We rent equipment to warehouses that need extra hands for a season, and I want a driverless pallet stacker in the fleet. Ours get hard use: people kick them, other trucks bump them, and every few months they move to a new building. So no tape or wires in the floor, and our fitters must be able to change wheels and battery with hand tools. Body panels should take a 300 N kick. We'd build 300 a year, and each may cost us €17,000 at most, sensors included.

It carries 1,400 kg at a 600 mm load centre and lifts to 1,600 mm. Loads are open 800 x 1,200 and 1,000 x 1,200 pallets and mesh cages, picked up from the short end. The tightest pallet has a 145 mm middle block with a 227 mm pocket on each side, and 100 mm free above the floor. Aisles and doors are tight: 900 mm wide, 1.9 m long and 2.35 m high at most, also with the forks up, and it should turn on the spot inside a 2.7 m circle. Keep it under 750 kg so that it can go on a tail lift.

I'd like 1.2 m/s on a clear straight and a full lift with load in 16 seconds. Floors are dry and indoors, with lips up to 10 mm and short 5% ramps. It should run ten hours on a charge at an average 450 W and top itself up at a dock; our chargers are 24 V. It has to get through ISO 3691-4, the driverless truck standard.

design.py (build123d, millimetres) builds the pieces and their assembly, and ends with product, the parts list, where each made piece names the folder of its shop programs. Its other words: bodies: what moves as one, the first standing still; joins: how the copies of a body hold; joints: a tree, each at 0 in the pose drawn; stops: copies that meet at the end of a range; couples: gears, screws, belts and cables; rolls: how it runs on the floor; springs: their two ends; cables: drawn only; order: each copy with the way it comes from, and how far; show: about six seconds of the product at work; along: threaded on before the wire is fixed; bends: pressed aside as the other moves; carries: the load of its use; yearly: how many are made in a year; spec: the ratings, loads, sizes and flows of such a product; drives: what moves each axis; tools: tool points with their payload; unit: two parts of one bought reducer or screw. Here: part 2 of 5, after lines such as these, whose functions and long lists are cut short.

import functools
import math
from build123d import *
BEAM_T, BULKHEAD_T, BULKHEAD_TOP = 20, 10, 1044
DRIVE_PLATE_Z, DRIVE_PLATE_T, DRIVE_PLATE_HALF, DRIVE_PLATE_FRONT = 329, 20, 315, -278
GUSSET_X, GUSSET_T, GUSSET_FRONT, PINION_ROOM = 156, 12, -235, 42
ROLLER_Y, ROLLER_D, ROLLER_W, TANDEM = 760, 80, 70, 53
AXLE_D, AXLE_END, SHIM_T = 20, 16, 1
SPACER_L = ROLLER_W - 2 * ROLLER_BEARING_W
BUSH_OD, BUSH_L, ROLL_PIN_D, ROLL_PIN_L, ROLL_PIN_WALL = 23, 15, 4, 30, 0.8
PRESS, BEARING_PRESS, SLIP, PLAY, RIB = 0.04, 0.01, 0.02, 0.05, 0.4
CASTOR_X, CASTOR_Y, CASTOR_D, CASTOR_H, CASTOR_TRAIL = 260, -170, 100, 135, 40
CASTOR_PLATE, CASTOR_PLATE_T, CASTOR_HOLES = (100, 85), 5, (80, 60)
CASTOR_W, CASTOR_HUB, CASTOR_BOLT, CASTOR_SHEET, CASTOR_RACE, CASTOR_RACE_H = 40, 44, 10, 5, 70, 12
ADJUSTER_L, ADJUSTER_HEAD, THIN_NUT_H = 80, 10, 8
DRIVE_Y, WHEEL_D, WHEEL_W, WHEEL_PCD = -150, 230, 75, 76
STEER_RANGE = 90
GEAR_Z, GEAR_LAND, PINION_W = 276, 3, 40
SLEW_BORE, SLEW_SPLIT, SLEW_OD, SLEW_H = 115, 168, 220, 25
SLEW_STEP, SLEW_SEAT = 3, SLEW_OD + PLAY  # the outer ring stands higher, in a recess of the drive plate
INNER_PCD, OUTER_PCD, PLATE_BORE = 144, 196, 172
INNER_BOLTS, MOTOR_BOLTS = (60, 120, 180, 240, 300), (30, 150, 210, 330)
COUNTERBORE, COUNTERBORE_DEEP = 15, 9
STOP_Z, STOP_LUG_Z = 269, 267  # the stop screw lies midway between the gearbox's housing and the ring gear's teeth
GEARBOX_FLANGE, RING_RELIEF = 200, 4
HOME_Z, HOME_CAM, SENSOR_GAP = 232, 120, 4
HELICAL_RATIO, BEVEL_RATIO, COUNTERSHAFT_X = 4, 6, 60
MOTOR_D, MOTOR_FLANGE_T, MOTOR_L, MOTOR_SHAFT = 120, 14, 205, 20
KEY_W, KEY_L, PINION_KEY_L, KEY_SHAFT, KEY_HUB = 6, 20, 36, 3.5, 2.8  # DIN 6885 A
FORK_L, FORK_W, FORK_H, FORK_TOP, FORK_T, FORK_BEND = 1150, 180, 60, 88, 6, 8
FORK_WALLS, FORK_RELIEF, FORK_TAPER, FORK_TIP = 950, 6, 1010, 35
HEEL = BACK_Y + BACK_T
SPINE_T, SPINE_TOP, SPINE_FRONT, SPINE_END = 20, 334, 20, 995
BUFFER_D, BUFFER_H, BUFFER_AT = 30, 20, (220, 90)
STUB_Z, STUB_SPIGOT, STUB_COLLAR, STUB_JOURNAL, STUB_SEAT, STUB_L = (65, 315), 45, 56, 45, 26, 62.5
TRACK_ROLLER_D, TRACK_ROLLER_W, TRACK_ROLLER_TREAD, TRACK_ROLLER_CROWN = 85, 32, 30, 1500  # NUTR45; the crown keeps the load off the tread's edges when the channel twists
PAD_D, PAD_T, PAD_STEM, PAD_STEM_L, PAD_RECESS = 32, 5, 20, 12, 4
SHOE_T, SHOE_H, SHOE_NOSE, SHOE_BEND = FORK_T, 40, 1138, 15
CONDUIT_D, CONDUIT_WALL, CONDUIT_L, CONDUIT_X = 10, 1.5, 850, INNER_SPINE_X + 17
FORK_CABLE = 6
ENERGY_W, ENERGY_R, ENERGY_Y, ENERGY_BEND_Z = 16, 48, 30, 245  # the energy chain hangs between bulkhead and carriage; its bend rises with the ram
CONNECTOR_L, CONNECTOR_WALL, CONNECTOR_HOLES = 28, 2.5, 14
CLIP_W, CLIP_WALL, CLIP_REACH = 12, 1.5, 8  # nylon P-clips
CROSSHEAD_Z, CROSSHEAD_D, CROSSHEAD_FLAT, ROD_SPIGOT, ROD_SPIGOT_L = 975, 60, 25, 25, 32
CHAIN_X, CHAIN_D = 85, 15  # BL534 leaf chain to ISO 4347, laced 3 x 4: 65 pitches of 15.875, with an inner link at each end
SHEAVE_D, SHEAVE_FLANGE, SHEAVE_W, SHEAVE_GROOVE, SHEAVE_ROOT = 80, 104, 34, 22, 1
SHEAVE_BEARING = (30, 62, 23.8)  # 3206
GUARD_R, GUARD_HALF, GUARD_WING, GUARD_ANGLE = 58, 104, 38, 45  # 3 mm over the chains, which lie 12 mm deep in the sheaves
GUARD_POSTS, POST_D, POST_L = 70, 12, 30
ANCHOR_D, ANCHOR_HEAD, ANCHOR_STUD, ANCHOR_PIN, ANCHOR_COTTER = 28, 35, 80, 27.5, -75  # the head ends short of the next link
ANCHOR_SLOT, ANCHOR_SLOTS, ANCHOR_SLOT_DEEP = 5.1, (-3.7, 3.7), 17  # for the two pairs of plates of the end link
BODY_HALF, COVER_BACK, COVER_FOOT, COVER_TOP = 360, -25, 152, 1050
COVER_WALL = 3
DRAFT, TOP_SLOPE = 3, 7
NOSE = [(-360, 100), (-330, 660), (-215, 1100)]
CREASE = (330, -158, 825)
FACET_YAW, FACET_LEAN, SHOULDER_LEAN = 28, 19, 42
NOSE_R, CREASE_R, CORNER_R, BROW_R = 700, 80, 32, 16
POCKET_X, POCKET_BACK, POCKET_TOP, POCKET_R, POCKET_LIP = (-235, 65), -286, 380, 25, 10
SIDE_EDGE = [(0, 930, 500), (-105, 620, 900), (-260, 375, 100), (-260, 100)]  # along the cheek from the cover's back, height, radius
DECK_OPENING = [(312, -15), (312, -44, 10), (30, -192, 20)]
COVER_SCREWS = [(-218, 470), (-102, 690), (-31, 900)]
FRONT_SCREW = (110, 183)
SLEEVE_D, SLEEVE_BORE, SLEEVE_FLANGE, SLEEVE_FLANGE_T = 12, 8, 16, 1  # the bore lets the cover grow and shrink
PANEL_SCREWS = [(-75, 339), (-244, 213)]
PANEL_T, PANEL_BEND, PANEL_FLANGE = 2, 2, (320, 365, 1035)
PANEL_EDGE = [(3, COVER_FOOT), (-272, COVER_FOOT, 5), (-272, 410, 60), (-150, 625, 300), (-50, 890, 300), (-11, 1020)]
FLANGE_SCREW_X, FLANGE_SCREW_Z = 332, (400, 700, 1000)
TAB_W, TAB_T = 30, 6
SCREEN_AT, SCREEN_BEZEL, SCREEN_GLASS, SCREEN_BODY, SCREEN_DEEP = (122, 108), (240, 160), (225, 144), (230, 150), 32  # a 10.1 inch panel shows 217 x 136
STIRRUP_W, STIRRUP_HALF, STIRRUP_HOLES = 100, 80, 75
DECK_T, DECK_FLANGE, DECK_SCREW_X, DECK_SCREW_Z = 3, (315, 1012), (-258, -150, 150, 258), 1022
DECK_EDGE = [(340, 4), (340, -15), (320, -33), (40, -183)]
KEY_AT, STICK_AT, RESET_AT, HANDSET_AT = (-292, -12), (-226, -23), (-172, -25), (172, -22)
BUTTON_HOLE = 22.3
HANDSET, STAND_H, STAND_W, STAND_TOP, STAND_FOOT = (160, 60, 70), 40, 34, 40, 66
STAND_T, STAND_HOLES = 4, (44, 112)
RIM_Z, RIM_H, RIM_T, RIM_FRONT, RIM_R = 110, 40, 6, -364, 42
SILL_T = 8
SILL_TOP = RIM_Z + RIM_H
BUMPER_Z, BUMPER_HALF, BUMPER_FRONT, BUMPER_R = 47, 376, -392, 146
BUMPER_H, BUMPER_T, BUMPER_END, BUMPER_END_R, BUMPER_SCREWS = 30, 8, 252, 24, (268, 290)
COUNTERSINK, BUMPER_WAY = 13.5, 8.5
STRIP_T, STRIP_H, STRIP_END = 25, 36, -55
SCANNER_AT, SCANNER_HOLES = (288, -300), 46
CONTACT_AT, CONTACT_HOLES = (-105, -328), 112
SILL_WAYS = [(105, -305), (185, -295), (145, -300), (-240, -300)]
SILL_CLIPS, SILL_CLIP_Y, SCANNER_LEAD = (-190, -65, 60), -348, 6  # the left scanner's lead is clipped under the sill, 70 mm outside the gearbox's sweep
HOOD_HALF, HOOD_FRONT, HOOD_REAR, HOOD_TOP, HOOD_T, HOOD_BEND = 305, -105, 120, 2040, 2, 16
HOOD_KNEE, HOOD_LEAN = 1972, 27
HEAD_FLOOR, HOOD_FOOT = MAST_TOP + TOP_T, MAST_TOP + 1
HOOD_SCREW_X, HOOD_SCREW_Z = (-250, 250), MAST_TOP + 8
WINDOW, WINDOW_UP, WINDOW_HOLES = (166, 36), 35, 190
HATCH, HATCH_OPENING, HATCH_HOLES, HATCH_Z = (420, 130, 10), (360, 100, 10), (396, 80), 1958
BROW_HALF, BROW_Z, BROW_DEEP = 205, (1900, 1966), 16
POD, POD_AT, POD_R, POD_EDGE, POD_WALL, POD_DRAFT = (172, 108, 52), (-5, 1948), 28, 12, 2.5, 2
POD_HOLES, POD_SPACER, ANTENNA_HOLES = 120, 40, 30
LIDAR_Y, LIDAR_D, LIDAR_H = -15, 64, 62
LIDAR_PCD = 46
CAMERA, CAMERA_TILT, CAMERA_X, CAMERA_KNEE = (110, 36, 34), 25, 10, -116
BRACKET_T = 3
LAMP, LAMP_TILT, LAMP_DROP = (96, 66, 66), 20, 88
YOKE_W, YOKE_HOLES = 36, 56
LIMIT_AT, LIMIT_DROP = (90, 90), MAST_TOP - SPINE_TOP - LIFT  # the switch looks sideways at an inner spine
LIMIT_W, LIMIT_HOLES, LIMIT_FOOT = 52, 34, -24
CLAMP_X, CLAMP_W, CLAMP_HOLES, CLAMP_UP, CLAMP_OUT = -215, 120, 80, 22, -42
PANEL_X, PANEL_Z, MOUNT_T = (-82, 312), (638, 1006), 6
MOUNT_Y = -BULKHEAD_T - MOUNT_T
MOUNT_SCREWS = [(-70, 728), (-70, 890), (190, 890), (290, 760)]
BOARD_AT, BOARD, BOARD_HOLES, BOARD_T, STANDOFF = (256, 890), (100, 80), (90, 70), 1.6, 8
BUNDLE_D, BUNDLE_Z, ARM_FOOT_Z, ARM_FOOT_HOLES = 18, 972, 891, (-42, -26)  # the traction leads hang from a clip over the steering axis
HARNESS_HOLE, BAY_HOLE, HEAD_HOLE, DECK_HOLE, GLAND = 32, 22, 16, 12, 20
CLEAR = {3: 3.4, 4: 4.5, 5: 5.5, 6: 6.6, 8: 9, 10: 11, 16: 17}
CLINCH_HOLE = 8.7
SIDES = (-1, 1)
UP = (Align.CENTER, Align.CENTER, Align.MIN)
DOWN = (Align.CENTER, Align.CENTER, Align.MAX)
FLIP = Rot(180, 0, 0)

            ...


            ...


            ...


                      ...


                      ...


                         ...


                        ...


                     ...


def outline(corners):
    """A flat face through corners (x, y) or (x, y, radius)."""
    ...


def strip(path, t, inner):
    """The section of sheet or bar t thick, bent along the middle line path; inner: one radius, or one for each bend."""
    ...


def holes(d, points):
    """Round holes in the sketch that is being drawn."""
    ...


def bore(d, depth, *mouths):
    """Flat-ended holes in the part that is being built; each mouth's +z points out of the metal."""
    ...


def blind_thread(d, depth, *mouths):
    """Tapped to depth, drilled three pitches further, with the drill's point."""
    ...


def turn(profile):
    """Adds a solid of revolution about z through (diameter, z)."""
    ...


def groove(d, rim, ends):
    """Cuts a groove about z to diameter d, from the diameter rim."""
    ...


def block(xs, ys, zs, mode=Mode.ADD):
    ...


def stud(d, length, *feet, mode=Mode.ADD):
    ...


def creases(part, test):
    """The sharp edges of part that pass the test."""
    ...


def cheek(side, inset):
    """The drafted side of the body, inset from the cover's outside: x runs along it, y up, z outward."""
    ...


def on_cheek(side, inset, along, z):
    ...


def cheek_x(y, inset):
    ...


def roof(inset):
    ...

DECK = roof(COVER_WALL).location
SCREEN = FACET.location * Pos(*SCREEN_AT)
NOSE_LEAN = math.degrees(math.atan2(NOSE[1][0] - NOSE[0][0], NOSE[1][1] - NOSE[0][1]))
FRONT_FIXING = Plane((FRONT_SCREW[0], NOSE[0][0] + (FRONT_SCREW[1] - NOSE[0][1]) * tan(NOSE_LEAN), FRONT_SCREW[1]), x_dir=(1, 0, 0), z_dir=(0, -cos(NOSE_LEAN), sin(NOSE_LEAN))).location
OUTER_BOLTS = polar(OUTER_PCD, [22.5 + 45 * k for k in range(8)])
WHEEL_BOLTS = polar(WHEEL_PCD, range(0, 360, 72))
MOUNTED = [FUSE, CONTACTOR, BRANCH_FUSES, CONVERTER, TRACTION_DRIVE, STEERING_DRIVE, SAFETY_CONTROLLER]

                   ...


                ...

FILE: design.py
def make_fork():
    """From the middle of the heel, on the top face. Its end is welded through to the carriage plate, from both sides."""
    half, flat = (FORK_W - FORK_T) / 2, FORK_W / 2 - FORK_T - FORK_BEND
    with BuildPart() as fork:
        with BuildSketch(Plane.XZ):
            add(strip([(-half, -FORK_H), (-half, -FORK_T / 2), (half, -FORK_T / 2), (half, -FORK_H)], FORK_T, FORK_BEND))
        extrude(amount=-FORK_WALLS)
        with BuildSketch(Plane.YZ):
            add(outline([(FORK_WALLS - 90, -FORK_H), (FORK_WALLS, -FORK_H), (FORK_WALLS, 15 - FORK_H)]))
        extrude(amount=FORK_W, both=True, mode=Mode.SUBTRACT)
        with BuildSketch():
            add(outline(both_sides([(flat - 1, FORK_WALLS), (flat - 1, FORK_WALLS + FORK_RELIEF), (FORK_W / 2, FORK_WALLS + FORK_RELIEF), (FORK_W / 2, FORK_TAPER, 60), (FORK_TIP, FORK_L, 25)])))
        extrude(amount=-FORK_T)
        with BuildSketch():
            with Locations(*[(0, ROLLER_Y - HEEL + s * TANDEM) for s in SIDES]):
                RectangleRounded(ROLLER_W + 10, 50, 12)  # the load rollers rise into these
        extrude(amount=-FORK_T, mode=Mode.SUBTRACT)
    return fork.part


SHOE_HALF = (FORK_W - SHOE_T) / 2
SHOE_PATH = both_sides([(SHOE_HALF, FORK_WALLS + 2), (SHOE_HALF, FORK_TAPER), (27, SHOE_NOSE)])
def make_tip_shoe():
    """Its legs lap the spines, which so carry the tip, and run on flush into the fork's walls."""
    with BuildPart() as shoe:
        with BuildSketch():
            add(strip(SHOE_PATH, SHOE_T, SHOE_BEND - SHOE_T / 2))
        extrude(amount=-SHOE_H)
        bore(18, SHOE_T, facing((0, SHOE_NOSE + SHOE_T / 2, -SHOE_H / 2), (0, 1, 0)))
    return shoe.part


def make_fork_conduit(): return ring(CONDUIT_D - 2 * CONDUIT_WALL, CONDUIT_D, CONDUIT_L)


STUB_CLIP = STUB_SEAT + TRACK_ROLLER_W
STUB_GROOVE = (42.5, STUB_COLLAR - 8, (STUB_CLIP, STUB_CLIP + 1.85))  # DIN 471
STUB_TAIL = [(STUB_SPIGOT - 2, 2 - SPINE_T), (STUB_SPIGOT, 3 - SPINE_T), (STUB_SPIGOT, 0), (STUB_COLLAR, 0)]
STUB_NOSE = [(STUB_JOURNAL - 1, STUB_L), (STUB_JOURNAL + BEARING_PRESS, STUB_L - 0.5), (STUB_JOURNAL + BEARING_PRESS, STUB_SEAT), (STUB_COLLAR - 2, STUB_SEAT), (STUB_COLLAR, STUB_SEAT - 1)]
STUB_SOCKET = PAD_RECESS + PAD_STEM_L + 1
def make_stub_axle():
    with BuildPart() as stub:
        turn([(0, STUB_TAIL[0][1]), *STUB_TAIL, *STUB_NOSE[::-1], (0, STUB_L)])
        groove(*STUB_GROOVE)
        bore(PAD_D + 1, PAD_RECESS, Pos(0, 0, STUB_L))
        bore(PAD_STEM, STUB_SOCKET, Pos(0, 0, STUB_L))
    return stub.part


PAD_PROFILE = [(PAD_STEM - 1, -PAD_STEM_L), (PAD_STEM + 0.08, 0.54 - PAD_STEM_L), (PAD_STEM + 0.08, 0), (PAD_D, 0), (PAD_D, PAD_T)]
def make_thrust_pad():
    with BuildPart() as pad:
        turn([(0, -PAD_STEM_L), *PAD_PROFILE, (0, PAD_T)])
    return pad.part


# ======== Crosshead, sheaves and chain anchors
BEARING_IN, BEARING_OUT = CHAIN_X - SHEAVE_BEARING[2] / 2, CHAIN_X + SHEAVE_BEARING[2] / 2
JOURNAL, SHEAVE_SEAT = SHEAVE_BEARING[0] + BEARING_PRESS, SHEAVE_BEARING[1] - 2 * BEARING_PRESS  # k5 and N7
CROSSHEAD_HALF, CROSSHEAD_BODY = CHAIN_X + SHEAVE_W / 2, CHAIN_X - SHEAVE_W / 2 - 2
CROSSHEAD_END = [(SHEAVE_BEARING[0] - 2, CROSSHEAD_HALF), (JOURNAL, CROSSHEAD_HALF - 1), (JOURNAL, BEARING_IN), (38, BEARING_IN), (38, CROSSHEAD_BODY),
                 (CROSSHEAD_D - 4, CROSSHEAD_BODY), (CROSSHEAD_D, CROSSHEAD_BODY - 2)]
CROSSHEAD_GROOVES = {s: (28.6, JOURNAL, (s * BEARING_OUT, s * (BEARING_OUT + 1.6))) for s in SIDES}  # DIN 471
CROSSHEAD_SEAT, ROD_SOCKET, ROD_SOCKET_DEEP = 58, ROD_SPIGOT + 0.1, ROD_SPIGOT_L + 2
POST_SEAT, POST_THREAD = GUARD_R - POST_L, 14
POSTS = [facing((0, POST_SEAT, z), (0, 1, 0)) for z, _ in grid(GUARD_POSTS, 0)]
def make_crosshead():
    """Its axis is z; the piston rod enters from -y."""
    with BuildPart() as crosshead:
        turn([(0, CROSSHEAD_HALF), *CROSSHEAD_END, *[(d, -z) for d, z in CROSSHEAD_END[::-1]], (0, -CROSSHEAD_HALF)])
        for side in SIDES:
            groove(*CROSSHEAD_GROOVES[side])
        block((-CROSSHEAD_D, CROSSHEAD_D), (-CROSSHEAD_D, -CROSSHEAD_FLAT), (-CROSSHEAD_SEAT / 2, CROSSHEAD_SEAT / 2), Mode.SUBTRACT)
        bore(ROD_SOCKET, ROD_SOCKET_DEEP, facing((0, -CROSSHEAD_FLAT, 0), (0, -1, 0)))
        bore(6, CROSSHEAD_D / 2, facing((CROSSHEAD_D / 2, 0, 0), (1, 0, 0)))
        stud(POST_D + 1, POST_L, *POSTS, mode=Mode.SUBTRACT)
        blind_thread(6, POST_THREAD, *POSTS)
    return crosshead.part


def make_chain_guard():
    """About the crosshead's axis: it keeps slack chains in their grooves."""
    t = BRACKET_T
    top = GUARD_R + t / 2
    half = top * tan(GUARD_ANGLE / 2)
    with BuildPart() as guard:
        with BuildSketch(Plane.YZ):
            add(strip(both_sides([(half + GUARD_WING * cos(GUARD_ANGLE), top - GUARD_WING * sin(GUARD_ANGLE)), (half, top)]), t, t))
        extrude(amount=GUARD_HALF, both=True)
        bore(CLEAR[6], t, *[Pos(x, y, GUARD_R + t) for x, y in grid(GUARD_POSTS, 0)])
    return guard.part


SHEAVE_BORE = [(SHEAVE_BEARING[1] + 1, SHEAVE_W / 2), (SHEAVE_SEAT, SHEAVE_W / 2 - 0.5), (SHEAVE_SEAT, -SHEAVE_BEARING[2] / 2), (55, -SHEAVE_BEARING[2] / 2), (55, -SHEAVE_W / 2)]
SHEAVE_TRACK = (SHEAVE_D, SHEAVE_FLANGE, (-SHEAVE_GROOVE / 2, SHEAVE_GROOVE / 2))
SHEAVE_CLIP = (65, SHEAVE_SEAT, (SHEAVE_BEARING[2] / 2, SHEAVE_BEARING[2] / 2 + 2.15))  # DIN 472
SHEAVE_RUN_OUT = (SHEAVE_BEARING[1] + 1, SHEAVE_SEAT, (-SHEAVE_BEARING[2] / 2, 2 - SHEAVE_BEARING[2] / 2))  # for the wheel that grinds the seat
def make_sheave():
    """Its track is hardened, as the chain's plates stand on it with their edges."""
    with BuildPart() as sheave:
        turn([*SHEAVE_BORE, (SHEAVE_FLANGE, -SHEAVE_W / 2), (SHEAVE_FLANGE, SHEAVE_W / 2)])
        groove(*SHEAVE_TRACK)
        fillet(sheave.edges().filter_by(GeomType.CIRCLE).filter_by(lambda e: abs(2 * e.radius - SHEAVE_D) < 0.01), SHEAVE_ROOT)
        groove(*SHEAVE_CLIP)
        groove(*SHEAVE_RUN_OUT)
    return sheave.part


ANCHOR_PROFILE = [(13, -ANCHOR_STUD), (16, 1.5 - ANCHOR_STUD), (16, 0), (ANCHOR_D, 0), (ANCHOR_D, ANCHOR_HEAD)]
ANCHOR_THREAD = (-ANCHOR_STUD, -4)
def make_chain_anchor():
    with BuildPart() as anchor:
        turn([(0, -ANCHOR_STUD), *ANCHOR_PROFILE, (0, ANCHOR_HEAD)])
        for x in ANCHOR_SLOTS:
            block((x - ANCHOR_SLOT / 2, x + ANCHOR_SLOT / 2), (-ANCHOR_D, ANCHOR_D), (ANCHOR_HEAD - ANCHOR_SLOT_DEEP, ANCHOR_HEAD), Mode.SUBTRACT)
        bore(6, ANCHOR_D, facing((ANCHOR_D / 2, 0, ANCHOR_PIN), (1, 0, 0)))
        bore(4, ANCHOR_D, facing((ANCHOR_D / 2, 0, ANCHOR_COTTER), (1, 0, 0)))
    return anchor.part


# ======== Skirt and bumper
RIM_PATH = both_sides([(cheek_x(-BEAM_T, RIM_T / 2), -BEAM_T - 0.2), (cheek_x(RIM_FRONT + RIM_T / 2, RIM_T / 2), RIM_FRONT + RIM_T / 2)])
def make_skirt_rim():
    with BuildPart() as rim:
        with BuildSketch():
            add(strip(RIM_PATH, RIM_T, RIM_R - RIM_T / 2))
        extrude(amount=RIM_H)
    return rim.part


SCANNERS = [(s * SCANNER_AT[0], SCANNER_AT[1]) for s in SIDES]
SCANNER_BOLTS = [p for at in SCANNERS for p in shifted(at, grid(SCANNER_HOLES, SCANNER_HOLES))]
def make_sill_plate():
    near = RIM_FRONT + RIM_T
    with BuildPart() as sill:
        with BuildSketch():
            add(outline(both_sides([(cheek_x(near, RIM_T), near, RIM_R - RIM_T / 2), (cheek_x(GUSSET_FRONT, RIM_T), GUSSET_FRONT), (120, GUSSET_FRONT), (60, DRIVE_PLATE_FRONT - 4, 30)])))
            holes(CLEAR[4], SCANNER_BOLTS)
            holes(BAY_HOLE, [*SCANNERS, *SILL_WAYS, CONTACT_AT])
            holes(4, [*shifted(CONTACT_AT, grid(CONTACT_HOLES, 0)), *[(x, SILL_CLIP_Y + clip_screw(SCANNER_LEAD)) for x in SILL_CLIPS]])
        extrude(amount=SILL_T)
    return sill.part


def tab(height):
    """About its screw, height above the sill."""
    with BuildPart() as part:
        with BuildSketch():
            add(outline(both_sides([(TAB_W / 2, -height), (TAB_W / 2, 12, 8)])))
            holes(6, [(0, 0)])
        extrude(amount=-TAB_T)
    return part.part


def make_panel_tab(): return tab(PANEL_SCREWS[1][1] - SILL_TOP)
def make_cover_tab(): return tab(round((FRONT_SCREW[1] - SILL_TOP) / cos(NOSE_LEAN) - (COVER_WALL + TAB_T) * tan(NOSE_LEAN), 2))


BUMPER_PATH = both_sides([(BUMPER_END, -BEAM_T - BUMPER_T / 2), (BUMPER_HALF, -BEAM_T - BUMPER_T / 2), (BUMPER_HALF, BUMPER_FRONT)])
BUMPER_BENDS = [BUMPER_END_R, BUMPER_R, BUMPER_R, BUMPER_END_R]
def make_bumper_frame():
    with BuildPart() as frame:
        with BuildSketch():
            add(strip(BUMPER_PATH, BUMPER_T, [r - BUMPER_T / 2 for r in BUMPER_BENDS]))
        extrude(amount=BUMPER_H / 2, both=True)
        bore(8, BUMPER_T, *[facing((s * x, -BEAM_T, 0), (0, 1, 0)) for s in SIDES for x in BUMPER_SCREWS])
        mouths = [facing((s * GUSSET_X, BUMPER_FRONT - BUMPER_T / 2, 0), (0, -1, 0)) for s in SIDES]
        bore(CLEAR[6], BUMPER_T, *mouths)
        with Locations(*mouths):
            Cone(0, COUNTERSINK / 2, COUNTERSINK / 2, align=DOWN, mode=Mode.SUBTRACT)
        bore(BUMPER_WAY, BUMPER_T, facing((SILL_WAYS[1][0], BUMPER_FRONT - BUMPER_T / 2, 0), (0, -1, 0)))  # for the strip's lead
    return frame.part


def make_bumper_strip():
    out = BUMPER_T / 2 + STRIP_T / 2
    with BuildPart() as edge:
        with BuildSketch():
            add(strip(both_sides([(BUMPER_HALF + out, STRIP_END), (BUMPER_HALF + out, BUMPER_FRONT - out)]), STRIP_T, BUMPER_R + BUMPER_T / 2))
        extrude(amount=STRIP_H / 2, both=True)
        fillet(edge.edges().filter_by(lambda e: abs(e.center().Y - BUMPER_FRONT + out + STRIP_T / 2) < 0.1 and abs(e.center().X) < 1), 15)
    return edge.part


# ======== Front cover, side panels and deck
@functools.cache
def cover_body(inset):
    """The cover as a solid, inset from its outside; it runs on past the back and the foot."""
    with BuildPart() as body:
        with BuildSketch(Plane.YZ):
            add(outline([NOSE[0], (*NOSE[1], NOSE_R), NOSE[2], (200, NOSE[2][1]), (200, NOSE[0][1])]))
            if inset:
                offset(amount=-inset, kind=Kind.INTERSECTION)
        extrude(amount=400, both=True)
        with BuildSketch():
            add(outline(both_sides([(cheek_x(y, inset), y) for y in (-400, 40)])))
        extrude(amount=1200, mode=Mode.INTERSECT)
        for side in SIDES:  # screen facet and shoulder
            out = Vector(side * sin(FACET_YAW), -cos(FACET_YAW), 0)
            with BuildSketch(Plane((side * CREASE[0], *CREASE[1:]), x_dir=out, z_dir=out.cross(Vector(0, 0, 1)))):
                add(outline([(0, 0, CREASE_R), (400 * tan(SHOULDER_LEAN), -400), (600, -400), (600, 400), (-400 * tan(FACET_LEAN), 400)]))
                if inset:
                    offset(amount=inset, kind=Kind.INTERSECTION)
            extrude(amount=600, both=True, mode=Mode.SUBTRACT)
        fillet(creases(body.part, lambda e: e.center().Y < -20 and 110 < e.center().Z < 1095), CORNER_R - inset)
        split(bisect_by=roof(inset), keep=Keep.BOTTOM)
        fillet(creases(body.part, lambda e: e.center().Z > 1000 and e.center().Y < 39), BROW_R - inset)
        with BuildPart(mode=Mode.SUBTRACT) as pocket:
            with BuildSketch():
                add(outline([(POCKET_X[0] - 14, -390), (POCKET_X[1] + 14, -390), (POCKET_X[1] - 30, POCKET_BACK), (POCKET_X[0] + 30, POCKET_BACK)]))
                if inset:
                    offset(amount=inset, kind=Kind.INTERSECTION)
            extrude(amount=500)
            split(bisect_by=Plane((0, POCKET_BACK, POCKET_TOP), x_dir=(1, 0, 0), z_dir=(0, sin(8), cos(8))).offset(inset), keep=Keep.BOTTOM)
            fillet(pocket.edges().filter_by(lambda e: e.center().Z > 50 and e.center().Y > -370), POCKET_R + inset)
        fillet(creases(body.part, lambda e: e.center().Y < -300 and 105 < e.center().Z < 450), POCKET_LIP - inset)
    return body.part


SCREEN_OPENING, SIDE_CUT_DEEP, DECK_CUT_DEEP = (SCREEN_BODY[0] + 2, SCREEN_BODY[1] + 2, 5), 8, 32
def side_cut(side): return outline([(side * a, *rest) for a, *rest in [(0, COVER_TOP + 10), *SIDE_EDGE, (30, SIDE_EDGE[-1][1]), (30, COVER_TOP + 10)]])
def deck_cut(): return outline(both_sides(DECK_OPENING))
def make_front_cover():
    with BuildPart() as cover:
        add(cover_body(0))
        add(cover_body(COVER_WALL), mode=Mode.SUBTRACT)
        split(bisect_by=Plane.XY.offset(COVER_FOOT))
        split(bisect_by=Plane.XZ.offset(-COVER_BACK))
        for side in SIDES:
            with BuildSketch(cheek(side, 0)):
                add(side_cut(side))
            extrude(amount=SIDE_CUT_DEEP, both=True, mode=Mode.SUBTRACT)
            bore(SLEEVE_D, COVER_WALL + 1, *[on_cheek(side, -0.5, *p) for p in COVER_SCREWS])
        with BuildSketch(Plane.XY.offset(COVER_TOP)):
            add(deck_cut())
        extrude(amount=-DECK_CUT_DEEP, mode=Mode.SUBTRACT)
        with BuildSketch(Plane(SCREEN)):
            RectangleRounded(*SCREEN_OPENING)
        extrude(amount=2 * COVER_WALL, both=True, mode=Mode.SUBTRACT)
        bore(SLEEVE_D, COVER_WALL + 1, FRONT_FIXING * Pos(0, 0, 0.5))
    return cover.part


def side_panel(side):
    inset, flange_y = COVER_WALL + PANEL_T / 2, -BULKHEAD_T - PANEL_T / 2
    tip, low, high = PANEL_FLANGE
    with BuildPart() as panel:
        with BuildSketch(Plane.XY.offset(low)):
            add(strip([(side * tip, flange_y), (side * cheek_x(flange_y, inset), flange_y), (side * cheek_x(-BEAM_T - 5, inset), -BEAM_T - 5)], PANEL_T, PANEL_BEND))
        extrude(amount=high - low)
        with BuildSketch(cheek(side, COVER_WALL)):
            add(outline([(side * a, *rest) for a, *rest in [*PANEL_EDGE, (-1, high), (3, high)]]))
            holes(CLINCH_HOLE, [(side * a, z) for a, z in COVER_SCREWS])
            holes(CLEAR[6], [(side * a, z) for a, z in PANEL_SCREWS])
        extrude(amount=-PANEL_T)
        bore(CLEAR[6], PANEL_T, *[facing((side * FLANGE_SCREW_X, -BULKHEAD_T, z), (0, 1, 0)) for z in FLANGE_SCREW_Z])
    return panel.part


def make_right_side_panel(): return side_panel(1)
def make_left_side_panel(): return side_panel(-1)


def make_deck():
    middle, flange_y = roof(COVER_WALL + DECK_T / 2), -BULKHEAD_T - DECK_T / 2
    height = lambda y: middle.origin.Z + (y - middle.origin.Y) * tan(TOP_SLOPE)
    with BuildPart() as deck:
        with BuildSketch(Plane.YZ):
            add(strip([(flange_y, DECK_FLANGE[1]), (flange_y, height(flange_y)), (-30, height(-30))], DECK_T, DECK_T))
        extrude(amount=DECK_FLANGE[0], both=True)
        with BuildSketch(Plane(DECK)):
            add(outline(both_sides(DECK_EDGE)))
            holes(BUTTON_HOLE, [KEY_AT, STICK_AT, RESET_AT])
            holes(DECK_HOLE, [HANDSET_AT])
            holes(CLEAR[4], shifted(HANDSET_AT, grid(STAND_HOLES[1], 0)))
        extrude(amount=-DECK_T)
        bore(BUTTON_HOLE, DECK_T, DECK * Pos(*KEY_AT))
        bore(CLEAR[6], DECK_T, *[facing((x, -BULKHEAD_T, DECK_SCREW_Z), (0, 1, 0)) for x in DECK_SCREW_X])
    return deck.part


def make_handset_stand():
    t = STAND_T
    with BuildPart() as stand:
        with BuildSketch(Plane.XZ):
            add(strip(both_sides([(STAND_FOOT, t / 2), (STAND_TOP, t / 2), (STAND_TOP, STAND_H - t / 2)]), t, t))
        extrude(amount=STAND_W / 2, both=True)
        bore(DECK_HOLE, t, Pos(0, 0, STAND_H))
        bore(CLEAR[4], t, *[Pos(x, y, STAND_H) for x, y in grid(STAND_HOLES[0], 0)])
        bore(4, t, *[Pos(x, y, t) for x, y in grid(STAND_HOLES[1], 0)])
    return stand.part


def make_screen_stirrup():
    """Screwed to the screen's back, its legs press the cover against the bezel."""
    back = -SCREEN_DEEP - BRACKET_T / 2
    with BuildPart() as stirrup:
        with BuildSketch(Plane.YZ):
            add(strip(both_sides([(STIRRUP_HALF, -COVER_WALL), (STIRRUP_HALF, back)]), BRACKET_T, BRACKET_T))
        extrude(amount=STIRRUP_W / 2, both=True)
        bore(CLEAR[4], BRACKET_T, *[Pos(x, y, -SCREEN_DEEP) for x, y in grid(STIRRUP_HOLES, STIRRUP_HOLES)])  # VESA 75
    return stirrup.part


# ======== Sensor head
HEAD_ENDS = [Plane((s * HOOD_HALF, *POD_AT), x_dir=(0, s, 0), z_dir=(s, 0, 0)).location for s in SIDES]
LIDAR_BOLTS = shifted((0, LIDAR_Y), polar(LIDAR_PCD, (45, 135, 225, 315)))
HOOD_NEAR, HOOD_ROOF = HOOD_FRONT + HOOD_T / 2, HOOD_TOP - HOOD_T / 2
HOOD_PATH = [(HOOD_NEAR, HOOD_FOOT), (HOOD_NEAR, HOOD_KNEE), (HOOD_NEAR + (HOOD_ROOF - HOOD_KNEE) * tan(HOOD_LEAN), HOOD_ROOF), (HOOD_REAR, HOOD_ROOF)]
FOREHEAD = Plane((0, HOOD_NEAR, HOOD_KNEE), x_dir=(1, 0, 0), z_dir=(0, -cos(HOOD_LEAN), sin(HOOD_LEAN))).location * Pos(0, WINDOW_UP, HOOD_T / 2)
HATCH_SEAT = Plane((0, HOOD_REAR, HATCH_Z), x_dir=(-1, 0, 0), z_dir=(0, 1, 0)).location
def make_head_hood():
    with BuildPart() as hood:
        with BuildSketch(Plane.YZ):
            add(strip(HOOD_PATH, HOOD_T, HOOD_BEND))
        extrude(amount=HOOD_HALF, both=True)
        with BuildSketch(Plane(FOREHEAD)):
            RectangleRounded(*WINDOW, 6)
            with GridLocations(WINDOW_HOLES, 0, 2, 1):
                Circle(CLEAR[4] / 2)
        extrude(amount=-HOOD_T, mode=Mode.SUBTRACT)
        bore(CLEAR[6], HOOD_T, *[facing((x, HOOD_FRONT, HOOD_SCREW_Z), (0, -1, 0)) for x in HOOD_SCREW_X])
        bore(CLEAR[4], HOOD_T, *[Pos(x, y, HOOD_TOP) for x, y in LIDAR_BOLTS])
        bore(18, HOOD_T, Pos(0, LIDAR_Y, HOOD_TOP))
    return hood.part


def make_head_casing():
    """The back and both ends of the head, under the hood."""
    near, far, half, top = HOOD_FRONT + HOOD_T, HOOD_REAR - HOOD_T / 2, HOOD_HALF - HOOD_T / 2, HOOD_TOP - HOOD_T
    with BuildPart() as casing:
        with BuildSketch(Plane.XY.offset(HEAD_FLOOR + 1)):
            add(strip(both_sides([(half, near), (half, far)]), HOOD_T, HOOD_T))
        extrude(amount=top - HEAD_FLOOR - 1)
        split(bisect_by=Plane(FOREHEAD).offset(-HOOD_T), keep=Keep.BOTTOM)
        fillet(casing.edges().filter_by(Axis.X).filter_by(lambda e: e.center().Y < 0 and e.center().Z > HOOD_KNEE - HOOD_T), HOOD_BEND)
        block((8 - HOOD_HALF, HOOD_HALF - 8), (HOOD_REAR - HOOD_T, HOOD_REAR), (HOOD_FOOT, HEAD_FLOOR + 1))
        with BuildSketch(Plane(HATCH_SEAT)):
            RectangleRounded(*HATCH_OPENING)
            with Locations(*grid(*HATCH_HOLES)):
                Circle(CLINCH_HOLE / 2)
        extrude(amount=-HOOD_T, mode=Mode.SUBTRACT)
        bore(CLEAR[6], HOOD_T, *[facing((x, HOOD_REAR, HOOD_SCREW_Z), (0, 1, 0)) for x in HOOD_SCREW_X])
        bore(CLEAR[4], HOOD_T, *[end * Pos(x, y) for end in HEAD_ENDS for x, y in grid(POD_HOLES, 0) + grid(0, ANTENNA_HOLES)])
        bore(10, HOOD_T, *HEAD_ENDS)
    return casing.part


def make_head_hatch():
    """The head's leads are plugged in through it, and the computer is reached with the scanner left in place."""
    with BuildPart() as hatch:
        with BuildSketch():
            RectangleRounded(*HATCH)
            holes(CLEAR[6], grid(*HATCH_HOLES))
        extrude(amount=HOOD_T)
    return hatch.part


def make_head_brow():
    half = (BROW_Z[1] - BROW_Z[0] - HOOD_T) / 2
    with BuildPart() as brow:
        with BuildSketch(Plane.YZ):
            add(strip(both_sides([(half, 0), (half, BROW_DEEP - HOOD_T / 2)]), HOOD_T, HOOD_T))
        extrude(amount=BROW_HALF, both=True)
    return brow.part


def pod_body(inset):
    long, high, deep = POD
    with BuildPart() as body:
        with BuildSketch():
            RectangleRounded(long - 2 * inset, high - 2 * inset, POD_R - inset)
        extrude(amount=deep - inset, taper=POD_DRAFT)
        fillet(body.edges().group_by(Axis.Z)[-1], POD_EDGE - inset)
    return body.part


def make_antenna_pod():
    inside = POD[2] - POD_WALL
    bosses = [Pos(x, y, POD_SPACER) for x, y in grid(POD_HOLES, 0)]
    with BuildPart() as pod:
        add(pod_body(0))
        add(pod_body(POD_WALL), mode=Mode.SUBTRACT)
        with Locations(*bosses):
            Cone(4.5, 4.7, inside - POD_SPACER + 0.1, align=UP)
        bore(5, inside - POD_SPACER, *[boss * FLIP for boss in bosses])  # heat-set inserts
        fillet(pod.edges().filter_by(GeomType.CIRCLE).filter_by(lambda e: abs(e.center().Z - inside) < 0.01 and e.radius < 6), 1)
    return pod.part


CAMERA_SEAT = Pos(0, 0, -BRACKET_T / 2) * Rot(CAMERA_TILT, 0, 0) * Pos(0, -32, BRACKET_T / 2)
def make_camera_bracket():
    """From its bend, under the top plate."""
    t = BRACKET_T
    with BuildPart() as bracket:
        with BuildSketch(Plane.YZ):
            add(strip([(52, -t / 2), (0, -t / 2), (-50 * cos(CAMERA_TILT), -t / 2 - 50 * sin(CAMERA_TILT))], t, t))
        extrude(amount=42, both=True)
        bore(CLEAR[6], t, *[Pos(x, 36, 0) for x, _ in grid(YOKE_HOLES, 0)])
        bore(CLEAR[4], t, *[CAMERA_SEAT * Pos(x, y) for x, y in grid(YOKE_HOLES, 0)])
        bore(12, t, CAMERA_SEAT)
    return bracket.part


def make_lamp_yoke():
    t, half = BRACKET_T, (LAMP[0] + BRACKET_T) / 2
    with BuildPart() as yoke:
        with BuildSketch(Plane.XZ):
            add(strip(both_sides([(half, -LAMP_DROP - YOKE_W / 2), (half, -t / 2)]), t, t))
        extrude(amount=YOKE_W / 2, both=True)
        fillet(yoke.edges().filter_by(Axis.X).group_by(Axis.Z)[0], 15)
        bore(CLINCH_HOLE, t, *[Pos(x, y) for x, y in grid(YOKE_HOLES, 0)])
        bore(CLEAR[6], 2 * half + t, facing((half + t / 2, 0, -LAMP_DROP), (1, 0, 0)))
    return yoke.part


def make_switch_bracket():
    """From its corner, under the top plate."""
    t = BRACKET_T
    with BuildPart() as bracket:
        with BuildSketch(Plane.XZ):
            add(strip([(LIMIT_FOOT - 12, -t / 2), (-t / 2, -t / 2), (-t / 2, -LIMIT_DROP - 16)], t, t))
        extrude(amount=LIMIT_W / 2, both=True)
        bore(CLEAR[6], t, *[Pos(LIMIT_FOOT, y) for _, y in grid(0, LIMIT_HOLES)])
        bore(18.5, t, facing((0, 0, -LIMIT_DROP), (1, 0, 0)))
    return bracket.part


# ======== Electrical bay
BUNDLE_X = -BUNDLE_D / 2 - CLIP_WALL
def make_cable_arm():
    """Reaches from the electrical plate over the steering axis."""
    t, half, root = BRACKET_T, 16, MOUNT_Y - 12
    with BuildPart() as arm:
        with BuildSketch(Plane.XY.offset(ARM_FOOT_Z - half)):
            add(strip([(ARM_FOOT_HOLES[0] - 8, MOUNT_Y - t / 2), (BUNDLE_X - t / 2, MOUNT_Y - t / 2), (BUNDLE_X - t / 2, root)], t, t))
        extrude(amount=2 * half)
        with BuildSketch(Plane.YZ.offset(BUNDLE_X)):
            add(outline([(root, ARM_FOOT_Z - half), (root, ARM_FOOT_Z + half), (-80, ARM_FOOT_Z + half, 15), (-122, BUNDLE_Z + 12, 8), (DRIVE_Y - 12, BUNDLE_Z + 12, 8), (DRIVE_Y - 12, BUNDLE_Z - 12, 8), (-100, ARM_FOOT_Z - half, 20)]))
            holes(4, [(DRIVE_Y + clip_screw(BUNDLE_D), BUNDLE_Z)])
        extrude(amount=-t)
        bore(CLEAR[4], t, *[facing((x, MOUNT_Y, ARM_FOOT_Z), (0, 1, 0)) for x in ARM_FOOT_HOLES])
    return arm.part


def make_battery_clamp():
    """From the corner between the bulkhead and the battery's lid."""
    t = BRACKET_T
    with BuildPart() as clamp:
        with BuildSketch(Plane.YZ):
            add(strip([(-t / 2, CLAMP_UP + 12), (-t / 2, t / 2), (CLAMP_OUT - 12, t / 2)], t, t))
        extrude(amount=CLAMP_W / 2, both=True)
        bore(CLEAR[6], t, *[facing((x, 0, CLAMP_UP), (0, 1, 0)) for x, _ in grid(CLAMP_HOLES, 0)])
        bore(CLEAR[6], t, *[Pos(x, CLAMP_OUT, t) for x, _ in grid(CLAMP_HOLES, 0)])
    return clamp.part

def make_electrical_plate():
    (left, right), (low, high) = PANEL_X, PANEL_Z
    with BuildPart() as plate:
        with BuildSketch():
            add(outline([(left, low, 5), (right, low, 5), (right, 945, 5), (200, 945, 10), (200, high, 5), (left, high, 5)]))
            holes(CLEAR[6], MOUNT_SCREWS)
            holes(4, [*[p for unit in MOUNTED for p in ears(unit)], *[(x, ARM_FOOT_Z) for x in ARM_FOOT_HOLES]])
            holes(3, shifted(BOARD_AT, grid(*BOARD_HOLES)))
        extrude(amount=MOUNT_T)
    return plate.part


def make_output_board():
    with BuildPart() as board:
        with BuildSketch():
            Rectangle(*BOARD)
            holes(3.2, grid(*BOARD_HOLES))
        extrude(amount=BOARD_T)
    return board.part


# ======== Standard parts
def hex_socket(flats, top, deep):
    with BuildSketch(mode=Mode.PRIVATE) as socket:
        RegularPolygon(flats / 2, 6, major_radius=False)
    extrude(Plane.XY.offset(top) * socket.sketch, -deep, mode=Mode.SUBTRACT)


def socket_screw(d, length):
    """ISO 4762"""
    head = {3: 5.5, 4: 7, 6: 10, 8: 13, 10: 16, 16: 24}[d]
    with BuildPart() as screw:
        turn([(0, -length), (d - 1, -length), (d, 0.5 - length), (d, 0), (head, 0), (head, 0.9 * d), (head - 0.2 * d, d), (0, d)])
        hex_socket(0.8 * d, d, 0.55 * d)
    return screw.part


def button_screw(d, length):
    """ISO 7380"""
    head, high = {4: (7.6, 2.2), 6: (10.5, 3.3), 8: (14, 4.4)}[d]
    with BuildPart() as screw:
        turn([(0, -length), (d - 1, -length), (d, 0.5 - length), (d, 0), (head, 0), (head, 0.15 * high), (0.9 * head, 0.45 * high), (0.5 * head, high), (0, high)])
        hex_socket(2 * d / 3, high, 0.6 * high)
    return screw.part


def make_countersunk_screw():
    """ISO 10642 M6x20"""
    with BuildPart() as screw:
        turn([(0, -20), (5, -20), (6, -19.5), (6, -3.72), (13.44, 0), (0, 0)])
        hex_socket(4, 0, 2.5)
    return screw.part


def make_set_screw():
    """ISO 4026 M6x20"""
    with BuildPart() as screw:
        turn([(0, -20), (4.8, -20), (6, -19.4), (6, 0), (0, 0)])
        hex_socket(3, 0, 4)
    return screw.part


def make_adjusting_screw():
    """ISO 4017 M16x80"""
    with BuildPart() as screw:
        with BuildSketch():
            RegularPolygon(12, 6, major_radius=False)
        extrude(amount=ADJUSTER_HEAD)
        turn([(0, -ADJUSTER_L), (14.8, -ADJUSTER_L), (16, 0.6 - ADJUSTER_L), (16, 0), (0, 0)])
    return screw.part


def hexagon(flats, d, high):
    with BuildPart() as nut:
        with BuildSketch():
            RegularPolygon(flats / 2, 6, major_radius=False)
            Circle(d / 2, mode=Mode.SUBTRACT)
        extrude(amount=high)
    return nut.part


def ring(inside, outside, high):
    with BuildPart() as part:
        turn([(inside, 0), (outside, 0), (outside, high), (inside, high)])
    return part.part


def make_clinch_nut():
    with BuildPart() as nut:
        turn([(6, -0.9), (CLINCH_HOLE, -0.9), (CLINCH_HOLE, 0), (11, 0), (11, 4), (6, 4)])
    return nut.part


def bush(inside, outside, long, flange, flange_t):
    """From under its flange."""
    with BuildPart() as part:
        turn([(inside, -long), (outside - 0.6, -long), (outside, 0.5 - long), (outside, 0), (flange, 0), (flange, flange_t), (inside, flange_t)])
    return part.part


def rubber_bush(hole, long):
    """Its ribs are squeezed in the hole."""
    return bush(hole - 3, hole + RIB, long, hole + 3, 2)


def tube_bush(side, wall):
    """Its ribs are squeezed in a square tube's end."""
    inside = side - 2 * wall
    with BuildPart() as part:
        Box(inside + RIB, inside + RIB, 12, align=UP)
        Box(side - 1, side - 1, 3, align=DOWN)
        bore(inside - 3, 15, Pos(0, 0, 12))
    return part.part


def make_chain_connector():
    """The end link of the energy chain, on z = 0; the cable runs along x."""
    with BuildPart() as connector:
        Box(CONNECTOR_L, ENERGY_W, ENERGY_W, align=UP)
        with Locations((0, 0, CONNECTOR_WALL)):
            Box(CONNECTOR_L, ENERGY_W - 2 * CONNECTOR_WALL, ENERGY_W, align=UP, mode=Mode.SUBTRACT)
        bore(CLEAR[4], CONNECTOR_WALL, *[Pos(x, y, CONNECTOR_WALL) for x, y in grid(CONNECTOR_HOLES, 0)])
    return connector.part


def make_cable_gland():
    with BuildPart() as gland:
        add(hexagon(24, FORK_CABLE, 5))
        turn([(12, -9), (GLAND, -9), (GLAND, 0), (20, 10), (24, 10), (24, 20), (14, 26), (FORK_CABLE, 26), (FORK_CABLE, 0), (12, 0)])
    return gland.part


def make_insert():
    with BuildPart() as insert:
        turn([(4, -6), (5, -6), (5, 0), (4, 0)])
    return insert.part


ANCHOR_CLIP = ANCHOR_D + 0.3
def make_anchor_pin():
    """From under its head."""
    with BuildPart() as part:
        turn([(0, -2), (9, -2), (9, 0), (5.94, 0), (5.94, ANCHOR_D + 3), (5, ANCHOR_D + 3.5), (0, ANCHOR_D + 3.5)])
        groove(5, 6, (ANCHOR_CLIP, ANCHOR_CLIP + 0.75))
    return part.part


def make_e_clip():
    """DIN 6799, size 5"""
    with BuildPart() as part:
        add(ring(5, 11, 0.7))
        block((0, 6), (-2.1, 2.1), (0, 0.7), Mode.SUBTRACT)
    return part.part


def make_wrapped_bush():
    """ISO 3547, 20 x 23 x 15"""
    with BuildPart() as part:
        turn([(AXLE_D, 0), (BUSH_OD - 0.7, 0), (BUSH_OD, 1), (BUSH_OD, BUSH_L - 1), (BUSH_OD - 0.7, BUSH_L), (AXLE_D, BUSH_L)])
    return part.part


def make_roll_pin(d, length, wall):
    """ISO 8752, about its middle"""
    half = length / 2
    with BuildPart() as part:
        turn([(d - 2 * wall, -half), (d - 0.8, -half), (d, 0.8 - half), (d, half - 0.8), (d - 0.8, half), (d - 2 * wall, half)])
        block((-0.25, 0.25), (-d, 0), (-half, half), Mode.SUBTRACT)
    return part.part


def make_split_pin():
    """ISO 1234, 4 x 25, from under its eye, opened behind a 16 mm stud"""
    wire, through, tail, spread = 1.8, 17, 8, 60
    with BuildPart() as part:
        with BuildSketch(Plane.XZ):
            with Locations((0, 4)):
                Circle(2 * wire)
            for side in SIDES:
                add(strip([(side * wire * 0.45, 2), (side * wire * 0.45, -through), (side * tail * sin(spread), -through - tail * cos(spread))], 0.85 * wire, 0.5))
            holes(2 * wire, [(0, 4)])
        extrude(amount=wire / 2, both=True)  # half-round wire, drawn square
    return part.part


def p_clip(d):
    """On z = 0; its cable runs along y, and its screw is at +x."""
    with BuildPart() as part:
        with BuildSketch(Plane.XZ):
            Rectangle(clip_screw(d) + 6, 2 * CLIP_WALL, align=Align.MIN)
            with Locations((0, d / 2 + CLIP_WALL)):
                Circle(d / 2 + CLIP_WALL)
                Circle(d / 2, mode=Mode.SUBTRACT)
        extrude(amount=CLIP_W / 2, both=True)
        bore(CLEAR[4], 2 * CLIP_WALL, Pos(clip_screw(d), 0, 2 * CLIP_WALL))
    return part.part


def standoff(d, flats, long):
    with BuildPart() as part:
        with BuildSketch():
            RegularPolygon(flats / 2, 6, major_radius=False)
        extrude(amount=long)
        Cylinder(d / 2, 5, align=DOWN)
        bore(d, 2 * d, Pos(0, 0, long))
    return part.part


def circlip(groove, wide, t, inside=False):
    """DIN 471, or DIN 472 if inside, as it sits in its groove."""
    way = -1 if inside else 1
    radii = sorted((groove / 2, groove / 2 + way * wide))
    with BuildPart() as clip:
        with BuildSketch():
            Circle(radii[1])
            Circle(radii[0], mode=Mode.SUBTRACT)
            Rectangle(wide + 1, groove, align=(Align.CENTER, Align.MAX), mode=Mode.SUBTRACT)
            holes(2, [(s * (wide / 2 + 2.5), -math.sqrt((sum(radii) / 2) ** 2 - (wide / 2 + 2.5) ** 2)) for s in SIDES])
        extrude(amount=t)
    return clip.part


def make_lift_buffer():
    with BuildPart() as buffer:
        turn([(0, -13), (8, -13), (8, 0), (BUFFER_D, 0), (BUFFER_D, BUFFER_H, 3), (0, BUFFER_H)])
    return buffer.part


def make_key(long=KEY_L):
    with BuildPart() as key:
        with BuildSketch():
            SlotOverall(long, KEY_W)
        extrude(amount=KEY_W)
    return key.part


def key_seat(shaft, z):
    """Where a key lies on the +x side of a shaft along z."""
    return Plane((shaft / 2 - KEY_SHAFT, 0, z), x_dir=(0, 0, 1), z_dir=(1, 0, 0)).location


# ======== Bought units: wheels
# Every bought unit has its outside, its mounting faces and its moving parts; teeth, balls, seals, windings and oil ways aren't drawn
def make_load_roller():
    half, seat = ROLLER_W / 2, 47 - 2 * BEARING_PRESS
    with BuildPart() as roller:
        turn([(seat, -half), (ROLLER_D, -half, 4), (ROLLER_D, half, 4), (seat, half), (seat, SPACER_L / 2), (40, SPACER_L / 2), (40, -SPACER_L / 2), (seat, -SPACER_L / 2)])
    return roller.part


def make_mast_roller_tyre():
    """The track roller's outer ring, about its middle."""
    half, bore_r, top = TRACK_ROLLER_TREAD / 2, 31.1, TRACK_ROLLER_D / 2
    edge = top - half ** 2 / (2 * TRACK_ROLLER_CROWN)
    with BuildPart() as tyre:
        with BuildSketch(Plane.XZ):
            with BuildLine():
                Polyline((edge, -half), (bore_r, -half), (bore_r, half), (edge, half))
                ThreePointArc((edge, half), (top, 0), (edge, -half))
            make_face()
        revolve(axis=Axis.Z)
    return tyre.part


def make_castor_plate():
    race, floor = CASTOR_PLATE_T + CASTOR_RACE_H / 2 - 0.5, CASTOR_PLATE_T + CASTOR_RACE_H + CASTOR_SHEET
    with BuildPart() as plate:
        with BuildSketch():
            RectangleRounded(*CASTOR_PLATE, 2.5 * CASTOR_PLATE_T)
            holes(CLEAR[8], grid(*CASTOR_HOLES))
        extrude(amount=-CASTOR_PLATE_T)
        turn([(0, -CASTOR_PLATE_T), (0.72 * CASTOR_RACE, -CASTOR_PLATE_T), (0.92 * CASTOR_RACE, -race), (12, -race), (12, -floor - 0.2), (18, -floor - 0.2), (12, -floor - 3.2), (0, -floor - 3.2)])  # upper race and king pin
        Cylinder(8, CASTOR_PLATE_T, mode=Mode.SUBTRACT)
    return plate.part


CASTOR_AXLE = Pos(-CASTOR_TRAIL, 0, CASTOR_D / 2 - CASTOR_H) * Rot(90, 0, 0)
def make_castor_fork():
    top, axle = -CASTOR_PLATE_T - CASTOR_RACE_H, CASTOR_D / 2 - CASTOR_H
    with BuildPart() as fork:
        with BuildSketch(Plane.YZ):
            with Locations((0, top - CASTOR_H)):
                RectangleRounded(CASTOR_HUB + 2 * CASTOR_SHEET, 2 * CASTOR_H, 2.5 * CASTOR_SHEET)
                RectangleRounded(CASTOR_HUB, 2 * (CASTOR_H - CASTOR_SHEET), 1.5 * CASTOR_SHEET, mode=Mode.SUBTRACT)
        extrude(amount=2 * CASTOR_D, both=True)
        with BuildSketch(Plane.XZ):
            with Locations((-CASTOR_TRAIL, axle)):
                Circle(1.3 * CASTOR_BOLT)
            with Locations((0, top - CASTOR_RACE_H / 2)):
                Rectangle(CASTOR_RACE, CASTOR_RACE_H)
            make_hull()
        extrude(amount=CASTOR_D, both=True, mode=Mode.INTERSECT)
        with Locations((0, 0, top)):  # lower race
            Cone(CASTOR_RACE / 2, 0.46 * CASTOR_RACE, CASTOR_RACE_H / 2, align=UP)
            Cylinder(CASTOR_BOLT / 2 + 1.1, 3 * CASTOR_RACE_H, mode=Mode.SUBTRACT)
        with Locations(CASTOR_AXLE):
            Cylinder(CASTOR_BOLT / 2, CASTOR_HUB + 2 * CASTOR_SHEET + 1.6 * CASTOR_BOLT)
        for side in SIDES:  # bolt head and nut
            with BuildSketch(Plane((-CASTOR_TRAIL, side * (CASTOR_HUB / 2 + CASTOR_SHEET), axle), (1, 0, 0), (0, side, 0))):
                RegularPolygon(0.8 * CASTOR_BOLT, 6, major_radius=False)
            extrude(amount=0.65 * CASTOR_BOLT)
    return fork.part


def make_castor_wheel():
    with BuildPart() as wheel:
        with Locations(CASTOR_AXLE):
            Cylinder(CASTOR_D / 2, CASTOR_W)
        fillet(wheel.edges().filter_by(GeomType.CIRCLE), 0.16 * CASTOR_W)
        with Locations(*[CASTOR_AXLE * Pos(0, 0, s * CASTOR_W / 2) for s in SIDES]):
            Cylinder(0.38 * CASTOR_D, 0.06 * CASTOR_W, mode=Mode.SUBTRACT)
            Cylinder(0.33 * CASTOR_D, 0.6 * CASTOR_W, mode=Mode.SUBTRACT)
        with Locations(CASTOR_AXLE):
            Cylinder(0.9 * CASTOR_BOLT + 2, CASTOR_HUB - 0.4)
            Cylinder(CASTOR_BOLT / 2 + 0.1, 2 * CASTOR_HUB, mode=Mode.SUBTRACT)
    return wheel.part


def make_drive_wheel():
    half = WHEEL_W / 2
    with BuildPart() as wheel:
        turn([(50, 5), (150, 5, 8), (170, -half), (WHEEL_D, -half, 8), (WHEEL_D, half, 8), (170, half), (160, 17), (50, 17)])
        bore(CLEAR[10], 12, *[Pos(x, y, 17) for x, y in WHEEL_BOLTS])
    return wheel.part


# ======== Bought units: the drive, about the steering axis, from the floor
AXLE = Pos(0, 0, WHEEL_D / 2) * Rot(0, 90, 0)
HELICAL_Z, INPUT_BEARING = (238, 254), (272, 286)
def make_gearbox_case():
    with BuildPart() as case:
        with BuildSketch(Plane.YZ.offset(42)):
            add(outline(both_sides([(78, WHEEL_D / 2 - 78, 76), (78, 150, 60), (52, 236)])))
        extrude(amount=52)
        fillet(case.faces().sort_by(Axis.X)[-1].edges().filter_by(lambda e: e.center().Z < 235), 8)
        with BuildSketch(Plane.XY.offset(234)):  # room of the helical stage
            Circle(34)
            with Locations((COUNTERSHAFT_X, 0)):
                Circle(54)
        extrude(amount=24)
        turn([(0, 258), (GEARBOX_FLANGE, 258), (GEARBOX_FLANGE, GEAR_Z), (SLEW_BORE - 0.03, GEAR_Z), (SLEW_BORE - 0.03, DRIVE_PLATE_Z - 6), (SLEW_BORE - 2, DRIVE_PLATE_Z - 5), (0, DRIVE_PLATE_Z - 5)])
        for side in SIDES:  # lugs that meet the stop screw 3 degrees past the range
            with Locations(Rot(0, 0, 90 + side * (STEER_RANGE + 12.3))):
                with Locations((95, 0, STOP_LUG_Z)):
                    Box(38, 16, 16)
        block((90, HOME_CAM), (-6, 6), (HOME_Z - 8, HOME_Z + 8))  # faces the home switch at straight ahead
        bore(8, 18, *[Pos(x, y, GEAR_Z) for x, y in polar(INNER_PCD, INNER_BOLTS)])
        bore(32.1, DRIVE_PLATE_Z - HELICAL_Z[0] + 1, Pos(0, 0, DRIVE_PLATE_Z))
        bore(44.1, INPUT_BEARING[1] - INPUT_BEARING[0] + 0.2, Pos(0, 0, INPUT_BEARING[1] + 0.1))
        bore(98, 18, Pos(COUNTERSHAFT_X, 0, HELICAL_Z[1] + 1))
        bore(20.1, 50, Pos(COUNTERSHAFT_X, 0, HELICAL_Z[0]))
        bore(25, 26, Pos(COUNTERSHAFT_X, 0, 191))
        bore(45.1, 50, AXLE * Pos(0, 0, 90))
        bore(142, 13, AXLE * Pos(0, 0, 84.5))
    return case.part


def make_gearbox_output():
    with BuildPart() as shaft:  # wheel flange, shaft and crown wheel
        turn([(0, 7), (49.9, 7), (49.9, 17), (100, 17), (100, 39), (45, 39), (45, 72), (140, 72), (140, 84), (45, 84), (45, 89.5), (0, 89.5)])
        bore(10, 20, *[facing((x, y, 17), (0, 0, -1)) for x, y in WHEEL_BOLTS])
    return shaft.part


def make_gearbox_countershaft():
    with BuildPart() as shaft:  # bevel pinion and helical wheel
        turn([(0, 166), (19, 166), (23.6, 172), (23.6, 190), (20, 190), (20, HELICAL_Z[0]), (95.8, HELICAL_Z[0]), (95.8, HELICAL_Z[1]), (0, HELICAL_Z[1])])
    return shaft.part


INPUT_KEY_Z = 308
def make_gearbox_input():
    with BuildPart() as pinion:
        turn([(0, HELICAL_Z[0]), (23.8, HELICAL_Z[0]), (23.8, 258), (32, 258), (32, INPUT_BEARING[0]), (44, INPUT_BEARING[0]), (44, INPUT_BEARING[1]), (32, INPUT_BEARING[1]), (32, 322), (MOTOR_SHAFT, 322), (MOTOR_SHAFT, 292), (0, 292)])
        block((0, MOTOR_SHAFT / 2 + KEY_HUB), (-KEY_W / 2, KEY_W / 2), (292, 322), Mode.SUBTRACT)
    return pinion.part


def make_slewing_inner_ring():
    with BuildPart() as inner:
        turn([(SLEW_BORE, 0), (SLEW_SPLIT, 0), (SLEW_SPLIT, 8), (SLEW_SPLIT + 8, 12.5), (SLEW_SPLIT, 17), (SLEW_SPLIT, SLEW_H), (SLEW_BORE, SLEW_H)])
        bore(CLEAR[8], SLEW_H, *[Pos(x, y, SLEW_H) for x, y in polar(INNER_PCD, INNER_BOLTS)])
        bore(COUNTERBORE, COUNTERBORE_DEEP, *[Pos(x, y, SLEW_H) for x, y in polar(INNER_PCD, INNER_BOLTS)])
        bore(8, SLEW_H, *[Pos(x, y, SLEW_H) for x, y in polar(INNER_PCD, MOTOR_BOLTS)])
    return inner.part


def make_slewing_outer_ring():
    split_d, top = SLEW_SPLIT + 0.2, SLEW_H + SLEW_STEP
    with BuildPart() as outer:
        turn([(split_d, SLEW_STEP), (SLEW_OD, SLEW_STEP), (SLEW_OD, top - 0.5), (SLEW_OD - 1, top), (split_d, top), (split_d, 17), (split_d + 8, 12.5), (split_d, 8)])
        bore(8, SLEW_H, *[Pos(x, y, top) for x, y in OUTER_BOLTS])
    return outer.part


MOTOR_GLANDS = [(x, -73) for x in (-11, 0, 11)]
